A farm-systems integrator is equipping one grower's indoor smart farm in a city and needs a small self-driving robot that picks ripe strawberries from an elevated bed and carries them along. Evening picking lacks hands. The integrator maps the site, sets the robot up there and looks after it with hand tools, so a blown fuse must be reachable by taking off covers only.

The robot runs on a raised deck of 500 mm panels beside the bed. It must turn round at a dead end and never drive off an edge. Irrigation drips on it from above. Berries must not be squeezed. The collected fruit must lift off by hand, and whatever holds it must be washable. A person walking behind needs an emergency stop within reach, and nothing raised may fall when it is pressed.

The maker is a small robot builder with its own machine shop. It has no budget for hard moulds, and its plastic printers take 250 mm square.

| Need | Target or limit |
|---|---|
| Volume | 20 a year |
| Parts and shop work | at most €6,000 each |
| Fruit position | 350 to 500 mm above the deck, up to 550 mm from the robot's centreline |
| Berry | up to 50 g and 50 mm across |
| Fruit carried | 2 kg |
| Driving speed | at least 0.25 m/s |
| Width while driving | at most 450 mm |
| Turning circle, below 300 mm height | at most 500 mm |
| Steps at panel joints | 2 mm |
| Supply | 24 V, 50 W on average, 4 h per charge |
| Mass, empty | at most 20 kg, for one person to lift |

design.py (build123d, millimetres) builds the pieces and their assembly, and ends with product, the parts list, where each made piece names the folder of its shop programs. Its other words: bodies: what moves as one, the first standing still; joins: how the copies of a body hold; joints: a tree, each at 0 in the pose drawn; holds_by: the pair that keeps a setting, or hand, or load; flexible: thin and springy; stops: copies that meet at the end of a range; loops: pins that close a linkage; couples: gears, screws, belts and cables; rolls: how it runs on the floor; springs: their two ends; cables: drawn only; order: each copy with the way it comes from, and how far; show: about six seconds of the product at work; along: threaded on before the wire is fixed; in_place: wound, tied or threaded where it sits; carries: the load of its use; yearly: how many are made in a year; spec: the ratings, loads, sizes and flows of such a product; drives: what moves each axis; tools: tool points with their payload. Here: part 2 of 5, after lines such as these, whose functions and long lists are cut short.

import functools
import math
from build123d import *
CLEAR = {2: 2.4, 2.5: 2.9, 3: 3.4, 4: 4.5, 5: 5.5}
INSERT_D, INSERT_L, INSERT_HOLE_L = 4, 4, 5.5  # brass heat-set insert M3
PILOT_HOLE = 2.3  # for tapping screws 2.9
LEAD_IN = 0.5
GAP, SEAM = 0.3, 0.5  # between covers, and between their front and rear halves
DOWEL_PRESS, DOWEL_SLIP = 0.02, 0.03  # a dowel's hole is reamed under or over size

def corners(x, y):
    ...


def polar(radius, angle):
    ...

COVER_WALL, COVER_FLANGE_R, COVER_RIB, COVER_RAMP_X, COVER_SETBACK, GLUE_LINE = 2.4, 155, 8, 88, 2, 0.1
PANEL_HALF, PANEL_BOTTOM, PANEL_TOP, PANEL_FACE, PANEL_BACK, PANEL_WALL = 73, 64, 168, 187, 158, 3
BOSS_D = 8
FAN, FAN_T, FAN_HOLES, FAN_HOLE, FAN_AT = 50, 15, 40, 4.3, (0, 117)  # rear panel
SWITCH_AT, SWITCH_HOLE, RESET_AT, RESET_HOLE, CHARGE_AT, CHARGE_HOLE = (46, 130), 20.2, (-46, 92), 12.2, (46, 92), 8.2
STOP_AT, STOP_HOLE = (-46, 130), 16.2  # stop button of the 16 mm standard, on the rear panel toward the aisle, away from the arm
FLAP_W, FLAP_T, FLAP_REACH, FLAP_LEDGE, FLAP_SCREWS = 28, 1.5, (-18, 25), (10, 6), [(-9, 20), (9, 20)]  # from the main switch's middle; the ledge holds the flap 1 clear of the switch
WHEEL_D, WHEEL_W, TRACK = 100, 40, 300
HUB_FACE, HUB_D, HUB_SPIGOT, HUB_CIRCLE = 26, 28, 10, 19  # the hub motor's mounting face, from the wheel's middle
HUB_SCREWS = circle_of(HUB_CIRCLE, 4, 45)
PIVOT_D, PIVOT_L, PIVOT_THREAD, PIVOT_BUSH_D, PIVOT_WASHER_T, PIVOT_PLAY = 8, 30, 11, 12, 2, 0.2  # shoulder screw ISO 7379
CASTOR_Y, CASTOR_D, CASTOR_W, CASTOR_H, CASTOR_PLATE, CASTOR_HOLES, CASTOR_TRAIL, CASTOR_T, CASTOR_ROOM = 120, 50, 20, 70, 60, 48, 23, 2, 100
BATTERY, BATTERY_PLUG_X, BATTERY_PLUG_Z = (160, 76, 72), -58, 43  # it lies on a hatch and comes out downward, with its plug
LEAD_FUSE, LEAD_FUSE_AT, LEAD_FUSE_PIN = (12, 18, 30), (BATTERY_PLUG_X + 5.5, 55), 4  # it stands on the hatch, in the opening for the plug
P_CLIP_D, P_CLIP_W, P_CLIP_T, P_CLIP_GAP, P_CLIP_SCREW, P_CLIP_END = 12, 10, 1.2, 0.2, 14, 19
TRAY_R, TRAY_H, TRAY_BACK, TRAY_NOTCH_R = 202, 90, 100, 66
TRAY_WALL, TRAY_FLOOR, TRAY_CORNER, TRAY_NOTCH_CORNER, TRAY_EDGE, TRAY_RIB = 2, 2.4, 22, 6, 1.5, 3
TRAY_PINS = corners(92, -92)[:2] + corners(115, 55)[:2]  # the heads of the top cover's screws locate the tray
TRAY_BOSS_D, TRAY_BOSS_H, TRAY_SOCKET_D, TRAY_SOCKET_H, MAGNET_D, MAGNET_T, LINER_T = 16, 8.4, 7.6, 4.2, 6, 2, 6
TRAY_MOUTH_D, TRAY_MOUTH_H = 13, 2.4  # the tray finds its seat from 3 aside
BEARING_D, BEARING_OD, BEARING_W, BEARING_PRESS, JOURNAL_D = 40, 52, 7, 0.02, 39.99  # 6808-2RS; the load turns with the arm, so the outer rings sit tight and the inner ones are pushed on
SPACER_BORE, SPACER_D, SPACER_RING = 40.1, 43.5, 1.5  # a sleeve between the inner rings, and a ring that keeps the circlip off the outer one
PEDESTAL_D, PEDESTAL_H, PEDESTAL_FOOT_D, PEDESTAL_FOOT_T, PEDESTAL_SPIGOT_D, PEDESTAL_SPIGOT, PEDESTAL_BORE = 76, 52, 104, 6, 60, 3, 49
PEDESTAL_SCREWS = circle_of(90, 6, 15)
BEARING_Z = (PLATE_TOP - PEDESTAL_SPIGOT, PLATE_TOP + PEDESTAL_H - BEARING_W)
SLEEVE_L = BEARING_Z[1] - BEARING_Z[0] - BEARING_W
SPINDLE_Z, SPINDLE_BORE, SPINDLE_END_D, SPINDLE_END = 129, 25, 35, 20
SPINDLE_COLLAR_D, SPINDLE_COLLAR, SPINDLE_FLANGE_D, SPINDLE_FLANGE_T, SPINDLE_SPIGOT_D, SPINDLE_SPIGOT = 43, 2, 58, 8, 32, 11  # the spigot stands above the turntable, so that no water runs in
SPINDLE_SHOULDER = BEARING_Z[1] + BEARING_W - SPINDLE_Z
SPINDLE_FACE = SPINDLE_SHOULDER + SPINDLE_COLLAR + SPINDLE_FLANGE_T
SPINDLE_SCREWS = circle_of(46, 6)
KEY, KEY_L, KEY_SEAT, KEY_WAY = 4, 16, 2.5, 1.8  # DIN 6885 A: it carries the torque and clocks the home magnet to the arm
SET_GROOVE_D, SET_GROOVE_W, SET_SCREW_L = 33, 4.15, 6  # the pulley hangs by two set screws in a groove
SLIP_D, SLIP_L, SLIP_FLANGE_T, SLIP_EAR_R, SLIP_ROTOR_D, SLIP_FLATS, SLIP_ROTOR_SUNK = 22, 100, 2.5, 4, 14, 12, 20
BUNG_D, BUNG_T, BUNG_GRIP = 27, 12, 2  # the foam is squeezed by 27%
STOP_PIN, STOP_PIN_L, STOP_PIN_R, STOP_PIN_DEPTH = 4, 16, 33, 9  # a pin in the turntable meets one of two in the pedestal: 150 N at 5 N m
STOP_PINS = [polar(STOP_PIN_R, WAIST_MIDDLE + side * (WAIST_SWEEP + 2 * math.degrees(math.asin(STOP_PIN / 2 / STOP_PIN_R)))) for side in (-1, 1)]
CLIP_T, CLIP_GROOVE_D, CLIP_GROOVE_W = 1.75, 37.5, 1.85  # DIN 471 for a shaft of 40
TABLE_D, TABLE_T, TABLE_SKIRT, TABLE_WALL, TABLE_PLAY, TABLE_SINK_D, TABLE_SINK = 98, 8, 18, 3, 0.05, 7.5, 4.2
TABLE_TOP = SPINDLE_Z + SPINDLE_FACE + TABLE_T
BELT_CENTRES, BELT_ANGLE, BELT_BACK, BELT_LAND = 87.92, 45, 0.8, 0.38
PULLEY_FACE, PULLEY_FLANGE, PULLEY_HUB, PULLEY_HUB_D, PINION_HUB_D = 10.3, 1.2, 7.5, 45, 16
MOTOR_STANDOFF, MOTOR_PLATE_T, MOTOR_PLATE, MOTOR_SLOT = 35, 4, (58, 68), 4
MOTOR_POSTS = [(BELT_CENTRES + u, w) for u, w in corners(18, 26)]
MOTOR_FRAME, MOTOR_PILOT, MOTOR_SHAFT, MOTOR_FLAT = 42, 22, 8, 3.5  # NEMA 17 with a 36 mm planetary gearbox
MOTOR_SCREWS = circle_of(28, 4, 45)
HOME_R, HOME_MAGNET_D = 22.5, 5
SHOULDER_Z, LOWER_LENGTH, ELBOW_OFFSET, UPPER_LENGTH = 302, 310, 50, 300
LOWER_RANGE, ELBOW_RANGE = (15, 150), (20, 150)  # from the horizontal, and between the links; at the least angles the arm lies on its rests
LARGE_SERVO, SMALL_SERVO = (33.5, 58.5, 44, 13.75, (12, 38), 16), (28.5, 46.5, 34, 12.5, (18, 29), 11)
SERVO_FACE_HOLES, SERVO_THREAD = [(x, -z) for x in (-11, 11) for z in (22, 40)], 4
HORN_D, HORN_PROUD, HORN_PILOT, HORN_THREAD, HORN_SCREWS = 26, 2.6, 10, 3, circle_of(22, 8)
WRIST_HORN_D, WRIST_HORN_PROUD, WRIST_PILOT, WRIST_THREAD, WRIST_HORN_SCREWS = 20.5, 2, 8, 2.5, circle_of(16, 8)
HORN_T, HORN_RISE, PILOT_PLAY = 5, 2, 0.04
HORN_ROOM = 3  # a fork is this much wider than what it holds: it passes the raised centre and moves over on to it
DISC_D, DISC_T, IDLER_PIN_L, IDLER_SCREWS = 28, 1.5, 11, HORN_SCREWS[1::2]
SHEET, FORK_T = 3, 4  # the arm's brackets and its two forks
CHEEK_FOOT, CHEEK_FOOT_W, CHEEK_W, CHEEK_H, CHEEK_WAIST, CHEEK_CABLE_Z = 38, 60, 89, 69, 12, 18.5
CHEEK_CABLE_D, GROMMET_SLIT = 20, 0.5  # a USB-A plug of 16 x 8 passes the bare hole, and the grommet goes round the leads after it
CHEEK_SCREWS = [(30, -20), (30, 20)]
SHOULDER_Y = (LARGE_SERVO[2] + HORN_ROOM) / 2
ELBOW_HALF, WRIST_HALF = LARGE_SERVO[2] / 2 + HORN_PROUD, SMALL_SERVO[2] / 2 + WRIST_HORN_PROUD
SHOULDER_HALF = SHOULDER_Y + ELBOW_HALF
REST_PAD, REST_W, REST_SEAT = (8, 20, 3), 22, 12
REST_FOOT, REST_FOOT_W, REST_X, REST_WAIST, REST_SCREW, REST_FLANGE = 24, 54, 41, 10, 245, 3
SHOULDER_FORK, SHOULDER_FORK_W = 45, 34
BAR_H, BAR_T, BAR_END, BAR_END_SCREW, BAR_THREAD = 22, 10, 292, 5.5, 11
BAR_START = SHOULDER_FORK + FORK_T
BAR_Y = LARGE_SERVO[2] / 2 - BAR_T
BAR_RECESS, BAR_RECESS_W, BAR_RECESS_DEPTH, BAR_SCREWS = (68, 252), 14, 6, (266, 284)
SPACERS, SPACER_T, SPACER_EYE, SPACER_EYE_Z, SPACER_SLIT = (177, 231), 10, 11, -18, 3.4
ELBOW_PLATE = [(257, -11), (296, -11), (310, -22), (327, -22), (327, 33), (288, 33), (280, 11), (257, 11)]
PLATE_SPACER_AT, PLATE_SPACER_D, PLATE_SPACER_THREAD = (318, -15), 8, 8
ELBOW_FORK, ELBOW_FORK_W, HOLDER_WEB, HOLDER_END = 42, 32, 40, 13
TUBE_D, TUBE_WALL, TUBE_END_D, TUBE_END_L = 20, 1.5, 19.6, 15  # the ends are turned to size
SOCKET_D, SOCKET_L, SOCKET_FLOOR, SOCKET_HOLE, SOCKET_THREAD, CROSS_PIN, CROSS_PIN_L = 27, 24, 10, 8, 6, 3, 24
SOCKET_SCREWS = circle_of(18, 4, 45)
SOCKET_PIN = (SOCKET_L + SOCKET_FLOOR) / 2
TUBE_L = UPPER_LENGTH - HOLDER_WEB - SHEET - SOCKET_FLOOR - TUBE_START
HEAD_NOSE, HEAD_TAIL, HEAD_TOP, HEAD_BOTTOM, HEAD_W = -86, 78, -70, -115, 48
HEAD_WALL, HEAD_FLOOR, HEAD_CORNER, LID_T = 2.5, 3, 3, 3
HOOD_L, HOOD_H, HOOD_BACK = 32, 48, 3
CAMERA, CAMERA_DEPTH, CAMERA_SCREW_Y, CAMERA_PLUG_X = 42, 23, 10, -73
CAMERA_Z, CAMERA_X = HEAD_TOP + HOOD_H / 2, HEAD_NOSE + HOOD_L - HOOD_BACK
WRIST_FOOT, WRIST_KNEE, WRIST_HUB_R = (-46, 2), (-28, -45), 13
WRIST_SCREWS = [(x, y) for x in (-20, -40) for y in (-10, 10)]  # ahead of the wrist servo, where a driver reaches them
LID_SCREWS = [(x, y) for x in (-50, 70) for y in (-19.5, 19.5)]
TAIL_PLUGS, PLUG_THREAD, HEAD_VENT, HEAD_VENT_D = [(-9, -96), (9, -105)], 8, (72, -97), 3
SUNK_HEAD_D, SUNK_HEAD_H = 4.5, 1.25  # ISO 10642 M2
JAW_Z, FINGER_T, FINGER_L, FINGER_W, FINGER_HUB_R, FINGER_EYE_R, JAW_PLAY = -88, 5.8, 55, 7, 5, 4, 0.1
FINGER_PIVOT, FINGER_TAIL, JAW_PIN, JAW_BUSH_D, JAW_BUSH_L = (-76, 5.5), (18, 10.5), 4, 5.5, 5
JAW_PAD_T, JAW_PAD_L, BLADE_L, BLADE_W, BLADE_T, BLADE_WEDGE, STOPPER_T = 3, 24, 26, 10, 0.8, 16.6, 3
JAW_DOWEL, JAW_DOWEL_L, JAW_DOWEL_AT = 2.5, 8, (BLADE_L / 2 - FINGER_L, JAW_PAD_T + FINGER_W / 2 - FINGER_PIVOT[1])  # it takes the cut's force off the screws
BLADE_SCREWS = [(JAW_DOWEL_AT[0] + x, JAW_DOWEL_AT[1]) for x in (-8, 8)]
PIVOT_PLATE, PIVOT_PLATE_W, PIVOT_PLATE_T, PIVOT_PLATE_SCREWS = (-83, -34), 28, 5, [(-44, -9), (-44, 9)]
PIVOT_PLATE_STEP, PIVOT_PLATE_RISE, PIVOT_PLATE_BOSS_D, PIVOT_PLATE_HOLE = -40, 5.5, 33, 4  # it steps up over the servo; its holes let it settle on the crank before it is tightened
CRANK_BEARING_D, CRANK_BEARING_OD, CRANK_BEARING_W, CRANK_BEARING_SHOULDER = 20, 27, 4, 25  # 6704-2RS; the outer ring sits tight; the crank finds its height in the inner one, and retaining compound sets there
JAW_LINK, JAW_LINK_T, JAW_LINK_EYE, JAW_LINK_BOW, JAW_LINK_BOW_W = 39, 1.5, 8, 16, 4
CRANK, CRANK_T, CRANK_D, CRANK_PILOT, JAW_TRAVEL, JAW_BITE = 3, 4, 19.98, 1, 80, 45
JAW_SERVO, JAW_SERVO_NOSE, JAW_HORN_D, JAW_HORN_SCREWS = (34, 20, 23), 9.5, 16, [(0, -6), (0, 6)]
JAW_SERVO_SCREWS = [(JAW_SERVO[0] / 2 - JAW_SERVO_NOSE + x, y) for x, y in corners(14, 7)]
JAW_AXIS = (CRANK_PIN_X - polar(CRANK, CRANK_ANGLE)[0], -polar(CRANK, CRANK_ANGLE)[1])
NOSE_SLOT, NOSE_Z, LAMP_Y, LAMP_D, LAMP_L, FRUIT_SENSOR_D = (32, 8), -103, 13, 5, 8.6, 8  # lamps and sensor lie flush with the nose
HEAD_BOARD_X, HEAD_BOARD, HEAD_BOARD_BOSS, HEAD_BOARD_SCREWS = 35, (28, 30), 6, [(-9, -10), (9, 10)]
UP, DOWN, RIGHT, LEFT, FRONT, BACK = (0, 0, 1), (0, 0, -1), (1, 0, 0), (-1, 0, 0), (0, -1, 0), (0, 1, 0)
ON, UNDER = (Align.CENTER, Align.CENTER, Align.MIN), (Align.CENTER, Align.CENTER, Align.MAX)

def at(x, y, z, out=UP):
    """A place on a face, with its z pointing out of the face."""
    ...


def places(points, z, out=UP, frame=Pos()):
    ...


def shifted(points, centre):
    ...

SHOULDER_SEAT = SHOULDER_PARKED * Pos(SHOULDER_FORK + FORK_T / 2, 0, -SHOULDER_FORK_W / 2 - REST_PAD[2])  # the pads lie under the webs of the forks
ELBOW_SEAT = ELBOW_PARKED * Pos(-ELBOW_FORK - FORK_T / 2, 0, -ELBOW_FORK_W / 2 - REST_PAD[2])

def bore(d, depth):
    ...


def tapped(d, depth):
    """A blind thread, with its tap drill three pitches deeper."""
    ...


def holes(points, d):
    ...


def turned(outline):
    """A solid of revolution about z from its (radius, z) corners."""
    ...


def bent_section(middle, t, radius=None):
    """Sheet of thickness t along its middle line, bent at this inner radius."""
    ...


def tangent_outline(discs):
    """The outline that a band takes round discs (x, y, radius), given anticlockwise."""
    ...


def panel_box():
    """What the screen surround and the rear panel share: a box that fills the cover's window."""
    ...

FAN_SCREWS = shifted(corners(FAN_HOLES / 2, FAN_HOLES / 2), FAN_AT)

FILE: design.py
def make_rear_panel():
    with BuildPart() as panel:
        add(panel_box())
        with BuildSketch(Plane.XZ.offset(PANEL_FACE)):
            for row in range(-3, 4):  # vents
                with Locations((FAN_AT[0], FAN_AT[1] + 6 * row)):
                    SlotOverall(2 * math.sqrt((FAN / 2 - 2) ** 2 - (6.5 * row) ** 2), 3.5)
            for centre, d in ((STOP_AT, STOP_HOLE), (SWITCH_AT, SWITCH_HOLE), (RESET_AT, RESET_HOLE), (CHARGE_AT, CHARGE_HOLE), *[(p, CLEAR[4]) for p in FAN_SCREWS]):
                with Locations(centre):
                    Circle(d / 2)
        extrude(amount=-PANEL_WALL, mode=Mode.SUBTRACT)
        with Locations(at(SWITCH_AT[0], -PANEL_FACE, SWITCH_AT[1] + FLAP_SCREWS[0][1], FRONT)):  # a ledge carries the main switch's flap
            Box(FLAP_W, *FLAP_LEDGE, align=ON)
        with Locations(*places(FLAP_SCREWS, FLAP_LEDGE[1], UP, at(SWITCH_AT[0], -PANEL_FACE, SWITCH_AT[1], FRONT))):
            bore(PILOT_HOLE, FLAP_LEDGE[1] + 1)
    return panel.part


def make_switch_flap():
    with BuildPart() as flap:  # printed with the warning to park the arm first; it is bent up to reach the main switch
        with BuildSketch():
            with Locations((0, sum(FLAP_REACH) / 2)):
                RectangleRounded(FLAP_W, FLAP_REACH[1] - FLAP_REACH[0], 3)
            holes(FLAP_SCREWS, CLEAR[3])
        extrude(amount=FLAP_T)
    return flap.part


# ---- Tray
def tray_plan(inset):
    """A D with a notch for the arm, smaller all round by inset."""
    with BuildSketch() as plan:
        Circle(TRAY_R - inset)
        with Locations((0, TRAY_BACK - inset)):
            Rectangle(3 * TRAY_R, 3 * TRAY_R, align=(Align.CENTER, Align.MAX), mode=Mode.INTERSECT)
        Circle(TRAY_NOTCH_R + inset, mode=Mode.SUBTRACT)
        Rectangle(2 * (TRAY_NOTCH_R + inset), TRAY_R, align=(Align.CENTER, Align.MIN), mode=Mode.SUBTRACT)
        fillet([v for v in plan.vertices().group_by(Axis.Y)[-1] if abs(v.X) > 2 * TRAY_NOTCH_R], TRAY_CORNER - inset)
        fillet([v for v in plan.vertices().group_by(Axis.Y)[-1] if abs(v.X) < 2 * TRAY_NOTCH_R], max(TRAY_NOTCH_CORNER - inset, 1))
    return plan.sketch


@functools.cache
def tray_section(align):
    """One quarter of the tray, with glue ribs at its seams and a socket for its pin and magnet."""
    with BuildPart() as section:
        extrude(tray_plan(0), amount=TRAY_H)
        chamfer(section.edges().group_by(Axis.Z)[0], TRAY_EDGE)
        with BuildSketch(Plane.XY.offset(TRAY_FLOOR)):
            add(tray_plan(TRAY_WALL))
            for radius in (TRAY_NOTCH_R + TRAY_WALL, TRAY_R - TRAY_WALL):
                with PolarLocations(radius, 3, 180, 180, endpoint=True):
                    Rectangle(2 * TRAY_RIB, 2 * TRAY_RIB, mode=Mode.SUBTRACT)
        extrude(amount=TRAY_H, mode=Mode.SUBTRACT)
        with Locations(*places(TRAY_PINS, 0, DOWN)):
            Cylinder(TRAY_BOSS_D / 2, TRAY_BOSS_H, align=UNDER)
            bore(TRAY_SOCKET_D, TRAY_SOCKET_H)
            bore(MAGNET_D + 2 * GLUE_LINE, TRAY_SOCKET_H + MAGNET_T)
        with Locations(*TRAY_PINS):
            Cone(TRAY_MOUTH_D / 2, TRAY_SOCKET_D / 2, TRAY_MOUTH_H, align=ON, mode=Mode.SUBTRACT)
        with Locations(*places(TRAY_PINS, TRAY_SOCKET_H)):  # a lead-in for the magnet, which prints without support
            Cone(TRAY_SOCKET_D / 2, MAGNET_D / 2 + GLUE_LINE, MAGNET_T / 2, align=ON, mode=Mode.SUBTRACT)
        Box(2 * TRAY_R, 2 * TRAY_R, 4 * TRAY_H, align=(*align, Align.CENTER), mode=Mode.INTERSECT)
    return section.part


def make_tray_front():
    return tray_section((Align.MIN, Align.MAX))


def make_tray_right():
    return tray_section((Align.MIN, Align.MIN))


def make_tray_left():
    return tray_section((Align.MAX, Align.MIN))


def make_tray_liner():
    with BuildPart() as liner:
        with BuildSketch():
            add(tray_plan(TRAY_WALL + TRAY_RIB + 0.5))
            holes(TRAY_PINS, TRAY_BOSS_D + 1)
        extrude(amount=LINER_T)
    return liner.part


# ---- Waist
PEDESTAL_OUTSIDE = [(PEDESTAL_SPIGOT_D / 2 - LEAD_IN, -PEDESTAL_SPIGOT), (PEDESTAL_SPIGOT_D / 2, LEAD_IN - PEDESTAL_SPIGOT), (PEDESTAL_SPIGOT_D / 2, 0), (PEDESTAL_FOOT_D / 2, 0),
                    (PEDESTAL_FOOT_D / 2, PEDESTAL_FOOT_T), (PEDESTAL_D / 2 + 2, PEDESTAL_FOOT_T), (PEDESTAL_D / 2, PEDESTAL_FOOT_T + 2), (PEDESTAL_D / 2, PEDESTAL_H - LEAD_IN), (PEDESTAL_D / 2 - LEAD_IN, PEDESTAL_H)]
BEARING_SEAT = [(BEARING_OD / 2 + LEAD_IN, 0), ((BEARING_OD - BEARING_PRESS) / 2, -LEAD_IN), ((BEARING_OD - BEARING_PRESS) / 2, -BEARING_W), (PEDESTAL_BORE / 2, -BEARING_W)]  # N7, from its mouth inward


def make_pedestal():
    with BuildPart() as pedestal:
        add(turned(PEDESTAL_OUTSIDE + [(r, PEDESTAL_H + z) for r, z in BEARING_SEAT] + [(r, -PEDESTAL_SPIGOT - z) for r, z in BEARING_SEAT[::-1]]))
        with Locations(*places(PEDESTAL_SCREWS, PEDESTAL_FOOT_T)):
            bore(CLEAR[5], PEDESTAL_FOOT_T)
        with Locations(*places(STOP_PINS, PEDESTAL_H)):
            bore(STOP_PIN - DOWEL_PRESS, STOP_PIN_DEPTH + 1)
    return pedestal.part


SPINDLE_OUTSIDE = [(SPINDLE_END_D / 2 - LEAD_IN, 0), (SPINDLE_END_D / 2, LEAD_IN), (SPINDLE_END_D / 2, SPINDLE_END), (JOURNAL_D / 2 - LEAD_IN, SPINDLE_END), (JOURNAL_D / 2, SPINDLE_END + LEAD_IN),
                   (JOURNAL_D / 2, SPINDLE_SHOULDER), (SPINDLE_COLLAR_D / 2, SPINDLE_SHOULDER), (SPINDLE_COLLAR_D / 2, SPINDLE_SHOULDER + SPINDLE_COLLAR), (SPINDLE_FLANGE_D / 2, SPINDLE_SHOULDER + SPINDLE_COLLAR),
                   (SPINDLE_FLANGE_D / 2, SPINDLE_FACE), (SPINDLE_SPIGOT_D / 2 - TABLE_PLAY / 2, SPINDLE_FACE), (SPINDLE_SPIGOT_D / 2 - TABLE_PLAY / 2, SPINDLE_FACE + SPINDLE_SPIGOT - LEAD_IN), (SPINDLE_SPIGOT_D / 2 - LEAD_IN, SPINDLE_FACE + SPINDLE_SPIGOT)]
SPINDLE_L = SPINDLE_FACE + SPINDLE_SPIGOT
SPINDLE_TOP = SPINDLE_Z + SPINDLE_L
CLIP_Z, SET_GROOVE_Z = BEARING_Z[0] - SPACER_RING - SPINDLE_Z, SPINDLE_END - (PULLEY_HUB - SET_GROOVE_W) / 2
KEY_PLACE = at(SPINDLE_END_D / 2 - KEY_SEAT, 0, SPINDLE_END / 2, RIGHT) * Rot(0, 0, 90)


def make_spindle():
    with BuildPart() as spindle:
        add(turned(SPINDLE_OUTSIDE + [(SPINDLE_BORE / 2 + 1, SPINDLE_L), (SPINDLE_BORE / 2, SPINDLE_L - 1), (SPINDLE_BORE / 2, 1), (SPINDLE_BORE / 2 + 1, 0)]))
        for top, d, width in ((CLIP_Z, CLIP_GROOVE_D, CLIP_GROOVE_W), (SET_GROOVE_Z, SET_GROOVE_D, SET_GROOVE_W)):
            with BuildSketch(Plane.XY.offset(top)):
                Circle(BEARING_D)
                Circle(d / 2, mode=Mode.SUBTRACT)
            extrude(amount=-width, mode=Mode.SUBTRACT)
        with BuildSketch(Plane(KEY_PLACE)):
            SlotOverall(KEY_L, KEY)
        extrude(amount=KEY, mode=Mode.SUBTRACT)
        with Locations(*places(SPINDLE_SCREWS, SPINDLE_FACE)):
            bore(4, SPINDLE_FLANGE_T)
    return spindle.part


def slip_rotor_section(less):
    with BuildSketch() as section:
        Circle((SLIP_ROTOR_D - less) / 2)
        Rectangle(SLIP_FLATS - less, SLIP_ROTOR_D, mode=Mode.INTERSECT)
    return section.sketch


def make_spindle_bung():
    with BuildPart() as bung:
        with BuildSketch():
            Circle(BUNG_D / 2)
            add(slip_rotor_section(BUNG_GRIP), mode=Mode.SUBTRACT)
        extrude(amount=BUNG_T)
    return bung.part


def bearing_spacer(length):
    with BuildPart() as spacer:
        Cylinder(SPACER_D / 2, length, align=ON)
        Hole(SPACER_BORE / 2)
    return spacer.part


def make_spacer_sleeve():
    return bearing_spacer(SLEEVE_L)


def make_spacer_ring():
    return bearing_spacer(SPACER_RING)


TABLE_SCREWS = CHEEK_SCREWS + [(-x, y) for x, y in CHEEK_SCREWS]


def make_turntable():
    with BuildPart() as table:  # its skirt keeps drips from the bearings
        with Locations((0, 0, TABLE_T)):
            Cylinder(TABLE_D / 2, TABLE_T + TABLE_SKIRT, align=UNDER)
            bore(SPINDLE_SPIGOT_D, TABLE_T)
        bore(TABLE_D - 2 * TABLE_WALL, TABLE_SKIRT)
        chamfer(table.edges().group_by(Axis.Z)[-1], LEAD_IN)
        with Locations(*places(SPINDLE_SCREWS, TABLE_T)):
            bore(CLEAR[4], TABLE_T)
            bore(TABLE_SINK_D, TABLE_SINK)
        with Locations(*places(TABLE_SCREWS, TABLE_T)):
            bore(4, TABLE_T)
        with Locations((STOP_PIN_R, 0, TABLE_T)):
            bore(STOP_PIN - DOWEL_PRESS, TABLE_T)
    return table.part


def make_motor_plate():
    near = BELT_CENTRES - MOTOR_PLATE[0] / 2
    tongue = tangent_outline([(HOME_R, 0, 8), (near + 1, -14, 0), (near + 1, 14, 0)])
    with BuildPart() as plate:
        with BuildSketch():
            add(tongue)  # carries the home sensor
            holes([(HOME_R, 0)], 8)
            with Locations((BELT_CENTRES, 0)):
                RectangleRounded(*MOTOR_PLATE, 6)
            holes([(BELT_CENTRES, 0)], MOTOR_PILOT + GAP)
            holes(shifted(MOTOR_SCREWS, (BELT_CENTRES, 0)), CLEAR[3])
            holes(MOTOR_POSTS, 4)
        extrude(amount=MOTOR_PLATE_T)
    return plate.part


# ---- Arm
def side_holes(servo):
    """(y, z) of the tapped holes in a servo's broad side."""
    return [(side * servo[5], -row) for side in (-1, 1) for row in servo[4]]


CHEEK_HOLES = [(y + side * SHOULDER_Y, SHOULDER_Z - TABLE_TOP + z) for side in (-1, 1) for y, z in side_holes(LARGE_SERVO)]
CHEEK_X = LARGE_SERVO[0] / 2 + SHEET


def make_shoulder_cheek():
    angle = bent_section([(CHEEK_FOOT, SHEET / 2), (CHEEK_X - SHEET / 2, SHEET / 2), (CHEEK_X - SHEET / 2, CHEEK_H)], SHEET)
    half = [(CHEEK_FOOT_W / 2, -1), (CHEEK_FOOT_W / 2, CHEEK_WAIST), (CHEEK_W / 2, 2 * CHEEK_WAIST), (CHEEK_W / 2, CHEEK_H - 1)]
    with BuildPart() as cheek:
        with BuildSketch(Plane.XZ):
            add(angle)
        extrude(amount=CHEEK_W, both=True)
        with BuildSketch(Plane.YZ) as side:
            Polygon(*half, *[(-y, z) for y, z in half[::-1]], align=None)
            fillet([v for v in side.vertices() if v.Y > 0], 3)
            holes(CHEEK_HOLES, CLEAR[2.5])
            holes([(0, CHEEK_CABLE_Z)], CHEEK_CABLE_D)
        extrude(amount=2 * CHEEK_FOOT, mode=Mode.INTERSECT)
        with Locations(*places(CHEEK_SCREWS, SHEET)):
            bore(CLEAR[4], SHEET)
    return cheek.part


def make_shoulder_rest():
    foot = 1.5 * SHEET
    tip = (Pos(0, 0, -TABLE_TOP) * SHOULDER_SEAT * Pos(REST_SEAT / 2, 0, -SHEET / 2)).position
    knee = tip.Z - (tip.X - REST_X) * math.tan(math.radians(LOWER_RANGE[0]))
    section = bent_section([(REST_FOOT, foot), (REST_X, foot), (REST_X, knee), (tip.X, tip.Z)], SHEET)
    half = [(REST_FOOT_W / 2, 0), (REST_FOOT_W / 2, SHEET + REST_WAIST), (REST_W / 2, 3 * REST_WAIST), (REST_W / 2, 2 * CHEEK_H)]
    with BuildPart() as rest:  # it stands on a cheek's foot
        with BuildSketch(Plane.XZ):
            add(section)
        extrude(amount=REST_FOOT_W, both=True)
        with BuildSketch(Plane.YZ) as side:
            Polygon(*half, *[(-y, z) for y, z in half[::-1]], align=None)
            fillet([v for v in side.vertices() if 0 < v.Y < CHEEK_H], 3)
        extrude(amount=2 * REST_X, mode=Mode.INTERSECT)
        with Locations(*places(CHEEK_SCREWS, 2 * SHEET)):
            bore(CLEAR[4], SHEET)
    return rest.part


def make_rest_pad():
    with BuildPart() as pad:
        with BuildSketch():
            RectangleRounded(*REST_PAD[:2], 1)
        extrude(amount=REST_PAD[2])
    return pad.part


def fork(near, far, web, width, web_holes, d):
    """A U with its legs' inner faces at y = -near and far; the axis is y, and the web stands at x = web."""
    legs = (-near - FORK_T / 2, far + FORK_T / 2)
    section = bent_section([(-width, legs[0]), (web + FORK_T / 2, legs[0]), (web + FORK_T / 2, legs[1]), (-width, legs[1])], FORK_T)
    with BuildPart() as bracket:
        extrude(section, amount=width, both=True)
        with BuildSketch(Plane.XZ):
            Circle(width / 2)
            Rectangle(2 * web, width, align=(Align.MIN, Align.CENTER))
            holes([(0, 0)], HORN_PILOT)
        extrude(amount=near + far, both=True, mode=Mode.INTERSECT)
        with Locations(*[at(web, y, z, LEFT) for y, z in web_holes]):
            bore(d, FORK_T)
    return bracket.part


BAR_END_HOLES = corners(BAR_Y + BAR_T / 2, BAR_END_SCREW)
ELBOW_IDLER = ELBOW_HALF + HORN_ROOM


def make_shoulder_fork():
    with BuildPart() as bracket:  # each servo is screwed to its leg first, and the cheeks follow the servos
        add(fork(SHOULDER_HALF, SHOULDER_HALF, SHOULDER_FORK, SHOULDER_FORK_W, BAR_END_HOLES, CLEAR[4]))
        with Locations(*[at(x, side * (SHOULDER_HALF + FORK_T), z, (0, side, 0)) for side in (-1, 1) for x, z in HORN_SCREWS]):
            bore(CLEAR[2.5], FORK_T)
    return bracket.part


def make_elbow_fork():
    with BuildPart() as bracket:  # one leg is screwed to the horn; the other carries a pin that floats in the idler
        add(fork(ELBOW_IDLER, ELBOW_HALF, ELBOW_FORK, ELBOW_FORK_W, SOCKET_SCREWS, CLEAR[3]))
        with Locations(*[at(x, ELBOW_HALF + FORK_T, z, BACK) for x, z in HORN_SCREWS]):
            bore(CLEAR[2.5], FORK_T)
        with Locations(*[at(x, -ELBOW_IDLER - FORK_T, z, FRONT) for x, z in IDLER_SCREWS]):
            bore(2.5, FORK_T)
    return bracket.part


def make_horn_disc():
    with BuildPart() as disc:  # one washer for a horn's eight screws
        with BuildSketch():
            Circle(DISC_D / 2)
            holes(HORN_SCREWS, CLEAR[2.5])
        extrude(amount=DISC_T)
    return disc.part


def make_idler_pin():
    with BuildPart() as pin:
        Cylinder(DISC_D / 2, DISC_T, align=ON)
        Cylinder((HORN_PILOT - PILOT_PLAY) / 2, IDLER_PIN_L, align=UNDER)
        chamfer(pin.edges().group_by(Axis.Z)[0] + pin.edges().group_by(Axis.Z)[-1], GAP)
        with Locations(*places(IDLER_SCREWS, DISC_T)):
            bore(CLEAR[2.5], DISC_T)
    return pin.part


def make_link_bar():
    with BuildPart() as bar:  # x runs from the shoulder axis, z from the inner to the outer side
        with BuildSketch():
            with Locations((BAR_START, 0)):
                Rectangle(BAR_END - BAR_START, BAR_H, align=(Align.MIN, Align.CENTER))
            holes([(u, 0) for u in BAR_SCREWS], 4)
            holes([(u, 0) for u in (*SPACERS, REST_SCREW)], CLEAR[3])
        extrude(amount=BAR_T)
        with BuildSketch(Plane.XY.offset(BAR_T)):
            with Locations((sum(BAR_RECESS) / 2, 0)):
                SlotOverall(BAR_RECESS[1] - BAR_RECESS[0], BAR_RECESS_W)
        extrude(amount=-BAR_RECESS_DEPTH, mode=Mode.SUBTRACT)
        with Locations(*[at(BAR_START, side * BAR_END_SCREW, BAR_T / 2, LEFT) for side in (-1, 1)]):
            tapped(4, BAR_THREAD)
    return bar.part


def make_link_spacer():
    with BuildPart() as spacer:  # it ties the two bars, and its eye carries the cables
        with BuildSketch(Plane.YZ):
            RectangleRounded(2 * BAR_Y, BAR_H, 1)
            with Locations((0, SPACER_EYE_Z)):
                Circle(SPACER_EYE / 2 + 2)
            with Locations((0, SPACER_EYE_Z / 2)):
                Rectangle(SPACER_EYE + 4, -SPACER_EYE_Z)
            holes([(0, SPACER_EYE_Z)], SPACER_EYE)
            with Locations((0, SPACER_EYE_Z)):  # a slit lets a lead in and out with its plugs left on
                Rectangle(SPACER_SLIT, SPACER_EYE, align=(Align.CENTER, Align.MAX), mode=Mode.SUBTRACT)
        extrude(amount=SPACER_T / 2, both=True)
        with Locations(at(0, BAR_Y, 0, BACK)):
            bore(PILOT_HOLE, 2 * BAR_Y)
    return spacer.part


def make_elbow_rest():
    back, front = ((ELBOW_SEAT * Pos(side * REST_SEAT / 2, 0, 0)).position for side in (-1, 1))
    start = REST_SCREW - SPACER_T / 2
    with BuildPart() as rest:  # a strut on a flange that lies across both bars, with a lug between them
        with BuildSketch(Plane.XZ):
            Polygon((back.X, BAR_H / 2), (front.X, BAR_H / 2), (front.X, front.Z), (back.X, back.Z), align=None)
        extrude(amount=REST_W / 2, both=True)
        with BuildSketch(Plane.XY.offset(BAR_H / 2)):
            with Locations((start, 0)):
                RectangleRounded(front.X + 2 - start, 2 * (BAR_Y + BAR_T), 2, align=(Align.MIN, Align.CENTER))
        extrude(amount=REST_FLANGE)
        with Locations((REST_SCREW, 0, BAR_H / 2)):
            Box(SPACER_T, 2 * BAR_Y, (BAR_H + SPACER_T) / 2, align=UNDER)
        with Locations(at(REST_SCREW, BAR_Y, 0, BACK)):
            bore(PILOT_HOLE, 2 * BAR_Y)
    return rest.part


def make_plate_spacer():
    with BuildPart() as spacer:  # it ties the free corners of the elbow plates
        Cylinder(PLATE_SPACER_D / 2, LARGE_SERVO[2], align=ON)
        chamfer(spacer.edges().filter_by(GeomType.CIRCLE), LEAD_IN)
        with Locations(at(0, 0, 0, DOWN), at(0, 0, LARGE_SERVO[2])):
            tapped(4, PLATE_SPACER_THREAD)
    return spacer.part


ELBOW_SERVO_HOLES = shifted(SERVO_FACE_HOLES, (LOWER_LENGTH, ELBOW_OFFSET))


def make_elbow_plate():
    with BuildPart() as plate:
        with BuildSketch() as outline:
            Polygon(*ELBOW_PLATE, align=None)
            fillet(outline.vertices(), 3)
            holes([(u, 0) for u in BAR_SCREWS] + [PLATE_SPACER_AT], CLEAR[4])
            holes(ELBOW_SERVO_HOLES, CLEAR[2.5])
        extrude(amount=SHEET)
    return plate.part


def make_tube_socket():
    with BuildPart() as socket:
        Cylinder(SOCKET_D / 2, SOCKET_L, align=ON)
        with Locations((0, 0, SOCKET_L)):
            bore(TUBE_END_D + GLUE_LINE, SOCKET_L - SOCKET_FLOOR)
            chamfer(socket.edges().group_by(Axis.Z)[-1], LEAD_IN)
            bore(SOCKET_HOLE, SOCKET_L)
        with Locations(*places(SOCKET_SCREWS, 0, DOWN)):
            tapped(3, SOCKET_THREAD)
        with Locations(at(0, SOCKET_D / 2, SOCKET_PIN, BACK)):
            bore(CROSS_PIN, SOCKET_D)
    return socket.part


TUBE_END = [(TUBE_END_D / 2 - LEAD_IN, 0), (TUBE_END_D / 2, LEAD_IN), (TUBE_END_D / 2, TUBE_END_L), (TUBE_D / 2, TUBE_END_L)]


def make_upper_tube():
    with BuildPart() as tube:  # each pin hole is measured from its own faced end
        add(turned([(0, 0), *TUBE_END, *[(r, TUBE_L - z) for r, z in TUBE_END[::-1]], (0, TUBE_L)]))
        Hole(TUBE_D / 2 - TUBE_WALL)
        with Locations(*[at(0, TUBE_D / 2, z, BACK) for z in (SOCKET_PIN - SOCKET_FLOOR, TUBE_L - SOCKET_PIN + SOCKET_FLOOR)]):
            bore(CROSS_PIN, TUBE_D)
    return tube.part


HOLDER_HALF = SMALL_SERVO[0] / 2 + SHEET
HOLDER_HOLES = [(-z, y) for y, z in side_holes(SMALL_SERVO)]


def make_wrist_holder():
    leg, web = HOLDER_HALF - SHEET / 2, HOLDER_WEB + SHEET / 2
    section = bent_section([(web, -SMALL_SERVO[0] / 2), (web, leg), (HOLDER_END, leg)], SHEET)
    with BuildPart() as holder:  # an angle: the servo seats flat against its one leg
        with BuildSketch(Plane.XZ):
            add(section)
        extrude(amount=SMALL_SERVO[2] / 2, both=True)
        fillet(holder.edges().filter_by(Axis.Z).group_by(Axis.X)[0] + holder.edges().filter_by(Axis.X).group_by(Axis.Z)[0], 3)
        with Locations(*places(HOLDER_HOLES, HOLDER_HALF)):
            bore(CLEAR[2.5], SHEET)
        with Locations(*[at(HOLDER_WEB, y, z, LEFT) for y, z in SOCKET_SCREWS]):
            bore(CLEAR[3], SHEET)
    return holder.part


def make_far_wrist_cheek():
    leg, web = WRIST_HALF + SHEET / 2, HEAD_TOP + SHEET / 2
    section = bent_section([(1, web), (leg, web), (leg, 2 * WRIST_HUB_R)], SHEET)
    neck = tangent_outline([(0, 0, WRIST_HUB_R), (WRIST_FOOT[0], WRIST_KNEE[0], 0), (WRIST_FOOT[0], WRIST_KNEE[1], 0), (WRIST_FOOT[1], WRIST_KNEE[1], 0)])
    with BuildPart() as bracket:
        with BuildSketch(Plane.YZ):
            add(section)
        extrude(amount=-2 * WRIST_FOOT[0], both=True)
        with BuildSketch(Plane.XZ) as side:
            add(neck)
            with Locations((WRIST_FOOT[0], WRIST_KNEE[1])):
                Rectangle(WRIST_FOOT[1] - WRIST_FOOT[0], -HEAD_TOP, align=(Align.MIN, Align.MAX))
            fillet([v for v in side.vertices() if abs(v.Y - WRIST_KNEE[0]) < 0.01], 8)
            holes([(0, 0)], WRIST_PILOT)
            holes(WRIST_HORN_SCREWS, CLEAR[2])
        extrude(amount=2 * leg, both=True, mode=Mode.INTERSECT)
        with Locations(*places(WRIST_SCREWS, HEAD_TOP + SHEET)):
            bore(CLEAR[3], SHEET)
    return bracket.part


def make_near_wrist_cheek():
    with BuildPart() as bracket:
        add(make_far_wrist_cheek())
        mirror(about=Plane.XZ, mode=Mode.REPLACE)
    return bracket.part


# ---- Head
HEAD_L, HEAD_X, LID_Z, HEAD_INSIDE = HEAD_TAIL - HEAD_NOSE, (HEAD_TAIL + HEAD_NOSE) / 2, HEAD_TOP - LID_T, HEAD_BOTTOM + HEAD_FLOOR
PIVOT_PLATE_Z, NOSE_SLOT_Z = JAW_Z - PIVOT_PLATE_T, JAW_Z + (FINGER_T - NOSE_SLOT[1]) / 2

def make_head_housing():
    with BuildPart() as housing:
        with BuildSketch(Plane.XY.offset(HEAD_BOTTOM)):
            with Locations((HEAD_X, 0)):
                RectangleRounded(HEAD_L, HEAD_W, HEAD_CORNER)
        extrude(amount=LID_Z - HEAD_BOTTOM)
        chamfer(housing.edges().group_by(Axis.Z)[0], 1)
        with BuildSketch(Plane.XY.offset(HEAD_INSIDE)):
            with Locations((HEAD_X, 0)):
                RectangleRounded(HEAD_L - 2 * HEAD_WALL, HEAD_W - 2 * HEAD_WALL, 1)
        extrude(amount=LID_Z - HEAD_INSIDE, mode=Mode.SUBTRACT)
        with Locations(*places(LID_SCREWS, LID_Z)):
            Cylinder(BOSS_D / 2, INSERT_L + 1, align=UNDER)
            bore(INSERT_D, INSERT_HOLE_L)
        with Locations(*places(PIVOT_PLATE_SCREWS, PIVOT_PLATE_Z)):  # two pillars and a ledge carry the pivot plate
            Cylinder(BOSS_D / 2 + 1, PIVOT_PLATE_Z - HEAD_INSIDE, align=UNDER)
            bore(INSERT_D, INSERT_HOLE_L)
        with Locations(*[at(HEAD_NOSE, side * LAMP_Y, NOSE_Z, LEFT) for side in (-1, 1)]):  # each lamp's flange seats on a tube
            Cylinder(BOSS_D / 2 + 0.5, LAMP_L - 1, align=UNDER)
            bore(LAMP_D + 2 * GLUE_LINE, LAMP_L)
        with Locations((HEAD_NOSE + HEAD_WALL, 0, PIVOT_PLATE_Z)):
            Box(4, PIVOT_PLATE_W, 3, align=(Align.MIN, Align.CENTER, Align.MAX))
        with Locations(*places(shifted(HEAD_BOARD_SCREWS, (HEAD_BOARD_X, 0)), HEAD_INSIDE + HEAD_BOARD_BOSS)):
            Cylinder(BOSS_D / 2 - 0.5, HEAD_BOARD_BOSS, align=UNDER)
            bore(PILOT_HOLE, HEAD_BOARD_BOSS)
        with Locations(*places(shifted(JAW_SERVO_SCREWS, JAW_AXIS), HEAD_INSIDE)):
            bore(CLEAR[2], HEAD_FLOOR)
        with Locations(*places(shifted(JAW_SERVO_SCREWS, JAW_AXIS), HEAD_BOTTOM)):
            Cone(SUNK_HEAD_D / 2, 1, SUNK_HEAD_H, align=ON, mode=Mode.SUBTRACT)
        with BuildSketch(Plane.YZ.offset(HEAD_NOSE)):  # the mouth is open upward, so that the jaws drop in as one unit; hole for the fruit sensor
            with Locations((0, NOSE_SLOT_Z)):
                RectangleRounded(NOSE_SLOT[0], HOOD_H, 1, align=(Align.CENTER, Align.MIN))
            with Locations((0, NOSE_Z)):
                Circle(FRUIT_SENSOR_D / 2 + GLUE_LINE)
        extrude(amount=HEAD_WALL, mode=Mode.SUBTRACT)
        with Locations(*[at(HEAD_TAIL, y, z, RIGHT) for y, z in TAIL_PLUGS]):
            bore(PLUG_THREAD + 2 * GLUE_LINE, HEAD_WALL)
        with Locations(at(HEAD_VENT[0], -HEAD_W / 2, HEAD_VENT[1], FRONT)):
            bore(HEAD_VENT_D, HEAD_WALL)
    return housing.part


def make_head_lid():
    with BuildPart() as lid:
        with BuildSketch(Plane.XY.offset(LID_Z)):
            with Locations((HEAD_X, 0)):
                RectangleRounded(HEAD_L, HEAD_W, HEAD_CORNER)
        extrude(amount=LID_T)
        with BuildSketch(Plane.XY.offset(HEAD_TOP)):  # the camera's hood
            with Locations((HEAD_NOSE + HOOD_L / 2, 0)):
                RectangleRounded(HOOD_L, HEAD_W, HEAD_CORNER)
        extrude(amount=HOOD_H)
        fillet(lid.edges().group_by(Axis.Z)[-1], 2)
        with BuildSketch(Plane.YZ.offset(CAMERA_X)):
            with Locations((0, CAMERA_Z)):
                RectangleRounded(CAMERA + 0.6, CAMERA + 0.6, 4)
        extrude(amount=-HOOD_L, mode=Mode.SUBTRACT)
        with Locations(*[at(CAMERA_X, side * CAMERA_SCREW_Y, CAMERA_Z, LEFT) for side in (-1, 1)]):
            bore(CLEAR[3], HOOD_BACK)
        with BuildSketch(Plane.XZ):  # window for the camera's plug
            with Locations((CAMERA_PLUG_X, CAMERA_Z)):
                RectangleRounded(9, 14, 2)
        extrude(amount=HEAD_W, mode=Mode.SUBTRACT)
        with Locations(*places(WRIST_SCREWS, HEAD_TOP)):
            Cylinder(BOSS_D / 2 + 1, INSERT_HOLE_L, align=UNDER)
            bore(INSERT_D, INSERT_HOLE_L)
        with Locations(*places(LID_SCREWS, HEAD_TOP)):
            bore(CLEAR[3], LID_T)
        with BuildSketch(Plane.XY.offset(LID_Z)):  # tongues that locate the lid in the housing
            with GridLocations(0, HEAD_W - 2 * HEAD_WALL - 2 * GAP - 2, 1, 2):
                with Locations((LID_SCREWS[0][0] / 2 + LID_SCREWS[-1][0] / 2, 0)):
                    Rectangle(HEAD_L * 0.6, 2)
        extrude(amount=-2)
        with Locations((HEAD_NOSE + HEAD_WALL / 2, 0, LID_Z)):  # a tab shuts the mouth down to the jaws
            Box(HEAD_WALL, NOSE_SLOT[0] - 2 * GAP, LID_Z - NOSE_SLOT_Z - NOSE_SLOT[1], align=UNDER)
    return lid.part


def pivot_plate_plan():
    with BuildSketch() as plan:
        with Locations((PIVOT_PLATE[0], 0)):
            Rectangle(JAW_AXIS[0] - PIVOT_PLATE[0], PIVOT_PLATE_W, align=(Align.MIN, Align.CENTER))
        with Locations(JAW_AXIS):
            Circle(PIVOT_PLATE_BOSS_D / 2)
        fillet([v for v in plan.vertices() if PIVOT_PLATE[0] + 1 < v.X < JAW_AXIS[0]], 6)
        fillet(plan.vertices().group_by(Axis.X)[0], 3)
    return plan.sketch


def make_pivot_plate():
    top = PIVOT_PLATE_T + PIVOT_PLATE_RISE
    with BuildPart() as plate:
        extrude(pivot_plate_plan(), amount=top)
        with BuildSketch(Plane.XZ):
            with Locations((PIVOT_PLATE_STEP, PIVOT_PLATE_T)):
                Rectangle(HEAD_L, top, align=(Align.MAX, Align.MIN))
            with Locations((PIVOT_PLATE[1], PIVOT_PLATE_T)):
                Rectangle(HEAD_L, top, align=(Align.MIN, Align.MAX))
        extrude(amount=HEAD_W, both=True, mode=Mode.SUBTRACT)
        with Locations((*JAW_AXIS, top)):
            bore(CRANK_BEARING_OD - BEARING_PRESS, CRANK_BEARING_W)
            bore(CRANK_BEARING_SHOULDER, top)
            Cone(CRANK_BEARING_OD / 2 - GAP, CRANK_BEARING_OD / 2 + GAP, 2 * GAP, align=UNDER, mode=Mode.SUBTRACT)
        for points, d in (([(FINGER_PIVOT[0], side * FINGER_PIVOT[1]) for side in (-1, 1)], 3), (PIVOT_PLATE_SCREWS, PIVOT_PLATE_HOLE)):
            with Locations(*places(points, PIVOT_PLATE_T)):
                bore(d, PIVOT_PLATE_T)
    return plate.part


def make_finger():
    lever = tangent_outline([(0, 0, FINGER_HUB_R), (*FINGER_TAIL, FINGER_EYE_R)])
    with BuildPart() as finger:  # turned over, it is the other finger
        with BuildSketch() as plan:
            add(lever)
            with Locations((0, JAW_PAD_T - FINGER_PIVOT[1])):
                Rectangle(FINGER_L, FINGER_W, align=(Align.MAX, Align.MIN))
            fillet([v for v in plan.vertices() if -FINGER_HUB_R < v.X < 0 and min(abs(v.Y - JAW_PAD_T + FINGER_PIVOT[1] - w) for w in (0, FINGER_W)) < 0.01], 3.5)
            fillet(plan.vertices().group_by(Axis.X)[0], 1)
            holes([(0, 0)], JAW_BUSH_D)
            holes([FINGER_TAIL], 3)
            holes(BLADE_SCREWS, 2)
            holes([JAW_DOWEL_AT], JAW_DOWEL - DOWEL_PRESS)
        extrude(amount=FINGER_T)
    return finger.part


def jaw_insert(thickness):
    """Blade and stopper: a plate on the finger that reaches to the middle of the jaws."""
    with BuildPart() as plate:
        with BuildSketch() as plan:
            with Locations((-FINGER_L, -FINGER_PIVOT[1])):
                Rectangle(BLADE_L, BLADE_W, align=Align.MIN)
            fillet(plan.vertices().group_by(Axis.Y)[-1], 1)
            holes(BLADE_SCREWS, CLEAR[2])
            holes([JAW_DOWEL_AT], JAW_DOWEL + DOWEL_SLIP)
        extrude(amount=thickness)
    return plate.part


def make_blade():
    edge, bevel = -FINGER_PIVOT[1], BLADE_T / math.tan(math.radians(BLADE_WEDGE))
    with BuildPart() as blade:
        add(jaw_insert(BLADE_T))
        with BuildSketch(Plane.YZ):  # ground from below, so that the edge lands well up on the stopper's face
            Polygon((edge, 0), (edge + bevel, 0), (edge, BLADE_T), align=None)
        extrude(amount=-2 * FINGER_L, mode=Mode.SUBTRACT)
    return blade.part


def make_stopper():
    return jaw_insert(STOPPER_T)


def make_jaw_pad():
    with BuildPart() as pad:
        with BuildSketch():
            RectangleRounded(JAW_PAD_L, FINGER_T - 0.4, 1)
        extrude(amount=JAW_PAD_T)
    return pad.part


def make_jaw_link():
    eyes = [(0, 0), (JAW_LINK, 0)]
    with BuildPart() as link:  # a bow of spring-hard strip, at 280 MPa in a bite; turned over, it is the other link
        with BuildSketch() as plan:
            with BuildLine():
                SagittaArc(*eyes, -JAW_LINK_BOW)
            trace(line_width=JAW_LINK_BOW_W)
            with Locations(*eyes):
                Circle(JAW_LINK_EYE / 2)
            fillet([v for v in plan.vertices() if v.Y < -1], 3)
            holes(eyes, JAW_PIN)
        extrude(amount=JAW_LINK_T / 2, both=True)
    return link.part


def make_jaw_crank():
    with BuildPart() as crank:  # it sits on the horn at z = 0, and the links pass over its screws
        with BuildSketch(Plane.XY.offset(-CRANK_PILOT)):
            Circle(CRANK_D / 2)
        extrude(amount=CRANK_PILOT + CRANK_T)
        chamfer(crank.edges().filter_by(GeomType.CIRCLE), GAP)
        bore(JAW_HORN_D + GLUE_LINE, CRANK_PILOT)
        with Locations((CRANK, 0, CRANK_T)):
            bore(3, CRANK_T)
        with Locations(*places(JAW_HORN_SCREWS, CRANK_T)):
            bore(CLEAR[2], CRANK_T)
            Cone(1, SUNK_HEAD_D / 2, SUNK_HEAD_H, align=UNDER, mode=Mode.SUBTRACT)
    return crank.part


# ---- Standard parts: head diameter, head height and key of the screws
CAP_HEADS = {2: (3.8, 2, 1.5), 2.5: (4.5, 2.5, 2), 3: (5.5, 3, 2.5), 4: (7, 4, 3), 5: (8.5, 5, 4)}  # ISO 4762
BUTTON_HEADS = {2.5: (4.7, 1.4, 1.5), 3: (5.7, 1.65, 2), 4: (7.6, 2.2, 2.5), 5: (9.5, 2.75, 3)}  # ISO 7380
THIN_NUT, LOCK_NUTS, STANDOFF_FLATS = (13, 4), {4: (7, 3.2, 5), 5: (8, 4.7, 6.2)}, {3: 5.5, 4: 7}
BUSH_PRESS = {PIVOT_BUSH_D: 0.04, JAW_BUSH_D: 0.05}  # bushes are sold oversize; the thin polymer one closes by as much when it is pressed in, and then has 0.05 of play


def key_socket(top, flats, depth):
    with BuildPart() as key:
        with BuildSketch(Plane.XY.offset(top)):
            RegularPolygon(flats / 2, 6, major_radius=False)
        extrude(amount=-depth)
    return key.part


def shank(d, length):
    return [(0, -length), (0.38 * d, -length), (d / 2, 0.12 * d - length), (d / 2, 0)]


@functools.cache
def make_cap_screw(d, length):
    head, high, key = CAP_HEADS[d]
    with BuildPart() as screw:
        add(turned(shank(d, length) + [(head / 2, 0), (head / 2, 0.9 * high), (0.45 * head, high), (0, high)]))
        add(key_socket(high, key, 0.55 * high), mode=Mode.SUBTRACT)
    return screw.part


@functools.cache
def make_button_screw(d, length):
    head, high, key = BUTTON_HEADS[d]
    with BuildPart() as screw:
        with BuildSketch(Plane.XZ):
            with BuildLine():
                Polyline((0.24 * head, high), (0, high), *shank(d, length), (head / 2, 0), (head / 2, 0.15 * high))
                RadiusArc((0.24 * head, high), (head / 2, 0.15 * high), 0.6 * head)
            make_face()
        revolve(axis=Axis.Z)
        add(key_socket(high, key, 0.6 * high), mode=Mode.SUBTRACT)
    return screw.part


@functools.cache
def make_tapping_screw(length):
    with BuildPart() as screw:  # 2.9, pan head
        add(turned([(0, -length), (0.3, -length), (1.45, 2.3 - length), (1.45, 0), (2.75, 0), (2.75, 1.4), (1.8, 2.4), (0, 2.4)]))
        with Locations((0, 0, 2.4)):
            for turn in (0, 90):
                Box(3, 0.7, 1.3, rotation=(0, 0, turn), align=UNDER, mode=Mode.SUBTRACT)
    return screw.part


def make_sunk_screw(length):
    with BuildPart() as screw:  # M2
        add(turned(shank(2, length)[:-1] + [(1, -SUNK_HEAD_H), (SUNK_HEAD_D / 2, 0), (0, 0)]))
        add(key_socket(0, 1.3, 0.75), mode=Mode.SUBTRACT)
    return screw.part


def make_set_screw(d, length):
    with BuildPart() as screw:
        add(turned(shank(d, length) + [(0, 0)]))
        add(key_socket(0, d / 2, d / 2), mode=Mode.SUBTRACT)
    return screw.part


def make_shoulder_screw(d, length, thread, thread_length, head, high):
    with BuildPart() as screw:  # the shoulder seats on z = 0
        add(turned(shank(thread, thread_length) + [(d / 2, 0), (d / 2, length), (head / 2, length), (head / 2, length + 0.9 * high), (0.46 * head, length + high), (0, length + high)]))
        add(key_socket(length + high, d / 2, 0.6 * high), mode=Mode.SUBTRACT)
    return screw.part


@functools.cache
def make_sleeve(inside, outside, length):
    """Bush, washer or, without a hole, magnet."""
    with BuildPart() as sleeve:
        Cylinder(outside / 2, length, align=ON)
        if inside:
            Hole(inside / 2)
    return sleeve.part


def make_insert():
    with BuildPart() as insert:
        Cylinder(INSERT_D / 2, INSERT_L, align=UNDER)
        bore(3, INSERT_L)
    return insert.part


@functools.cache
def make_nut(d, flats, high):
    with BuildPart() as nut:
        with BuildSketch():
            RegularPolygon(flats / 2, 6, major_radius=False)
            holes([(0, 0)], d)
        extrude(amount=high)
    return nut.part


def make_lock_nut(d):
    flats, high, overall = LOCK_NUTS[d]
    with BuildPart() as nut:  # with its nylon ring
        add(make_nut(d, flats, high))
        add(make_sleeve(d, flats - 1, overall))
    return nut.part


def make_dowel(d, length):
    with BuildPart() as dowel:
        Cylinder(d / 2, length, align=ON)
        chamfer(dowel.edges().filter_by(GeomType.CIRCLE), 0.1 * d)
    return dowel.part


def make_key():
    with BuildPart() as key:
        with BuildSketch():
            SlotOverall(KEY_L, KEY)
        extrude(amount=KEY)
    return key.part


@functools.cache
def make_p_clip():
    loop, bend = (P_CLIP_D + P_CLIP_T) / 2, 1 + P_CLIP_T / 2
    middle, leg = loop + P_CLIP_T / 2, 1.5 * P_CLIP_T + P_CLIP_GAP
    fall = math.degrees(math.asin((middle - leg - bend) / (loop + bend)))
    knee = polar(loop + bend, fall)[0]
    with BuildPart() as clip:  # the leads run along y, and the screw stands at +x
        with BuildLine(Plane.XZ) as path:
            Line((P_CLIP_END, P_CLIP_T / 2), (0, P_CLIP_T / 2))
            CenterArc((0, middle), loop, -90, -270 - fall)
            CenterArc((knee, leg + bend), bend, 180 - fall, 90 + fall)
            Line((knee, leg), (P_CLIP_END, leg))
        with BuildSketch(Plane(at(P_CLIP_END, 0, P_CLIP_T / 2, LEFT))):
            Rectangle(P_CLIP_W, P_CLIP_T)
        sweep(path=path.line)
        with Locations((P_CLIP_SCREW, 0, P_CLIP_D / 2)):
            bore(4.4, P_CLIP_D)
        fillet(clip.edges().filter_by(Axis.Z).group_by(Axis.X)[-1], 0.4 * P_CLIP_W)
    return clip.part


def make_spring_pin():
    with BuildPart() as pin:
        Cylinder(CROSS_PIN / 2, CROSS_PIN_L)
        chamfer(pin.edges().filter_by(GeomType.CIRCLE), GAP)
        Hole(0.3 * CROSS_PIN)
        Box(0.36, CROSS_PIN, CROSS_PIN_L, align=(Align.CENTER, Align.MIN, Align.CENTER), mode=Mode.SUBTRACT)
    return pin.part


@functools.cache
def make_standoff(d, length):
    with BuildPart() as standoff:
        with BuildSketch():
            RegularPolygon(STANDOFF_FLATS[d] / 2, 6, major_radius=False)
        extrude(amount=length)
        Cylinder(d / 2, 2 * d, align=UNDER)
        with Locations((0, 0, length)):
            bore(d, min(length - 1, 10))
    return standoff.part


def make_grommet():
    seat, lip = CHEEK_CABLE_D / 2, CHEEK_CABLE_D / 2 + LEAD_IN
    with BuildPart() as grommet:  # its flange lies on z = 0, and its lip snaps behind the sheet
        add(turned([(seat - 2, 1), (seat - 1.5, 1.5), (seat + 2, 1.5), (seat + 2, 0), (seat, 0), (seat, -SHEET), (lip, -SHEET), (seat - 1, -SHEET - 3), (seat - 2, -SHEET - 3)]))
        Box(GROMMET_SLIT, CHEEK_CABLE_D, CHEEK_CABLE_D, align=(Align.CENTER, Align.MAX, Align.CENTER), mode=Mode.SUBTRACT)
    return grommet.part


def make_circlip():
    inner = CLIP_GROOVE_D / 2
    with BuildPart() as ring:
        with BuildSketch():
            with Locations((0, 0.9)):
                Circle(inner + 3.5)
            with Locations((0, -inner)):
                Rectangle(15.6, 11)
            Circle(inner, mode=Mode.SUBTRACT)
            Rectangle(5.6, 2 * inner, align=(Align.CENTER, Align.MAX), mode=Mode.SUBTRACT)
            holes([(-5.3, -inner - 2.8), (5.3, -inner - 2.8)], 2.5)
        extrude(amount=CLIP_T)
    return ring.part


def bearing_ring(inside, outside, width):
    with BuildPart() as ring:
        add(make_sleeve(inside, outside, width))
        chamfer(ring.edges().filter_by(GeomType.CIRCLE), GAP)
    return ring.part


def make_bearing_outer_ring(d, outside, width):
    wall = 0.35 * (outside - d)
    with BuildPart() as ring:
        add(bearing_ring(outside - wall, outside, width))
        with Locations((0, 0, LEAD_IN)):  # balls and seals
            add(make_sleeve(d + wall + 0.1, outside - wall + 0.2, width - 2 * LEAD_IN))
    return ring.part


def make_bearing_inner_ring(d, outside, width):
    return bearing_ring(d, d + 0.35 * (outside - d), width)


# ---- Bought units of the base
HUB_DRUM_D, HUB_DRUM_W, HUB_THREAD, HUB_PILOT_L, RIM_D = 68, 30, 10, 6, 82


def make_hub_stator():
    with BuildPart() as stator:  # the axis is z; the mounting face looks down
        Cylinder(HUB_DRUM_D / 2, HUB_DRUM_W)
        Cylinder(HUB_D / 2, HUB_FACE, align=UNDER)
        Cylinder(HUB_SPIGOT / 2 - 0.02, HUB_FACE + HUB_PILOT_L, align=UNDER)
        with Locations(*places(HUB_SCREWS, -HUB_FACE, DOWN)):
            bore(3, HUB_THREAD)
        with Locations(at(0, 0, -HUB_FACE - HUB_PILOT_L, DOWN)):  # the lead leaves through the axle
            bore(6, HUB_THREAD)
    return stator.part


def make_hub_rotor():
    with BuildPart() as rotor:
        Cylinder(RIM_D / 2, WHEEL_W - 2)
        chamfer(rotor.edges().filter_by(GeomType.CIRCLE), 1)
        Cylinder(HUB_DRUM_D / 2 + 0.1, HUB_DRUM_W + 0.2, mode=Mode.SUBTRACT)
        bore(HUB_D + 0.1, WHEEL_W)
    return rotor.part


def make_tyre():
    with BuildPart() as tyre:
        Cylinder(WHEEL_D / 2, WHEEL_W)
        fillet(tyre.edges().filter_by(GeomType.CIRCLE), 5)
        Hole(RIM_D / 2)
    return tyre.part


CASTOR_RACE, CASTOR_RACE_H, CASTOR_HUB, CASTOR_AXLE = 40, 8, 25, 6
CASTOR_WHEEL = (-CASTOR_TRAIL, 0, CASTOR_D / 2 - CASTOR_H)
CASTOR_CROWN = -CASTOR_T - CASTOR_RACE_H


def make_castor_plate():
    with BuildPart() as plate:
        with BuildSketch():
            RectangleRounded(CASTOR_PLATE, CASTOR_PLATE, 5)
            holes(corners(CASTOR_HOLES / 2, CASTOR_HOLES / 2), 6.2)
        extrude(amount=-CASTOR_T)
        add(turned([(0, -CASTOR_T), (0.36 * CASTOR_RACE, -CASTOR_T), (0.46 * CASTOR_RACE, CASTOR_CROWN + 4.1), (4, CASTOR_CROWN + 4.1),  # upper race and king pin
                    (4, CASTOR_CROWN - 2.2), (5.8, CASTOR_CROWN - 2.2), (3.6, CASTOR_CROWN - 4), (0, CASTOR_CROWN - 4)]))
    return plate.part


def make_castor_fork():
    side = tangent_outline([(CASTOR_WHEEL[0], CASTOR_WHEEL[2], 8), (CASTOR_RACE / 2, CASTOR_CROWN - CASTOR_RACE_H, 0), (CASTOR_RACE / 2, CASTOR_CROWN, 0), (-CASTOR_RACE / 2, CASTOR_CROWN, 0)])
    with BuildPart() as bracket:
        with BuildSketch(Plane.YZ):
            with Locations((0, CASTOR_CROWN - CASTOR_H)):
                RectangleRounded(CASTOR_HUB + 2 * CASTOR_T, 2 * CASTOR_H, 5)
                RectangleRounded(CASTOR_HUB, 2 * CASTOR_H - 2 * CASTOR_T, 3, mode=Mode.SUBTRACT)
        extrude(amount=CASTOR_D, both=True)
        with BuildSketch(Plane.XZ):
            add(side)
        extrude(amount=CASTOR_D, both=True, mode=Mode.INTERSECT)
        with Locations((0, 0, CASTOR_CROWN)):
            Cone(CASTOR_RACE / 2, 0.46 * CASTOR_RACE, CASTOR_RACE_H / 2, align=ON)
            Cylinder(4.1, 3 * CASTOR_RACE_H, mode=Mode.SUBTRACT)
        with Locations(at(*CASTOR_WHEEL, BACK)):
            Cylinder(CASTOR_AXLE / 2, CASTOR_HUB + 2 * CASTOR_T)
        for way in (-1, 1):  # bolt head and nut
            with BuildSketch(Plane(at(CASTOR_WHEEL[0], way * (CASTOR_HUB / 2 + CASTOR_T), CASTOR_WHEEL[2], (0, way, 0)))):
                RegularPolygon(5, 6, major_radius=False)
            extrude(amount=4)
    return bracket.part


def make_castor_wheel():
    with BuildPart() as wheel:
        with Locations(at(*CASTOR_WHEEL, BACK)):
            Cylinder(CASTOR_D / 2, CASTOR_W)
            fillet(wheel.edges().filter_by(GeomType.CIRCLE), 3)
            Cylinder(7.5, CASTOR_HUB - 0.4)
            Hole(CASTOR_AXLE / 2 + 0.1)
    return wheel.part


def make_battery():
    with BuildPart() as battery:
        Box(*BATTERY, align=ON)
        fillet(battery.edges(), 3)
        with Locations(at(BATTERY_PLUG_X, BATTERY[1] / 2, BATTERY_PLUG_Z, BACK)):  # keyed socket
            Box(18, 12, 8, align=UNDER, mode=Mode.SUBTRACT)
    return battery.part


def make_lead_fuse():
    with BuildPart() as holder:  # both cores enter from above, and the fuse pulls out downward
        with BuildSketch():
            RectangleRounded(*LEAD_FUSE[:2], 2)
        extrude(amount=LEAD_FUSE[2])
        with Locations(*places([(0, -LEAD_FUSE_PIN), (0, LEAD_FUSE_PIN)], LEAD_FUSE[2])):
            bore(5, 6)
    return holder.part


def make_barrel_sensor(d, length):
    with BuildPart() as sensor:  # it looks up from z = 0
        Cylinder(d / 2, length, align=UNDER)
        chamfer(sensor.edges().filter_by(GeomType.CIRCLE), LEAD_IN)
        bore(0.6 * d, GAP)
    return sensor.part
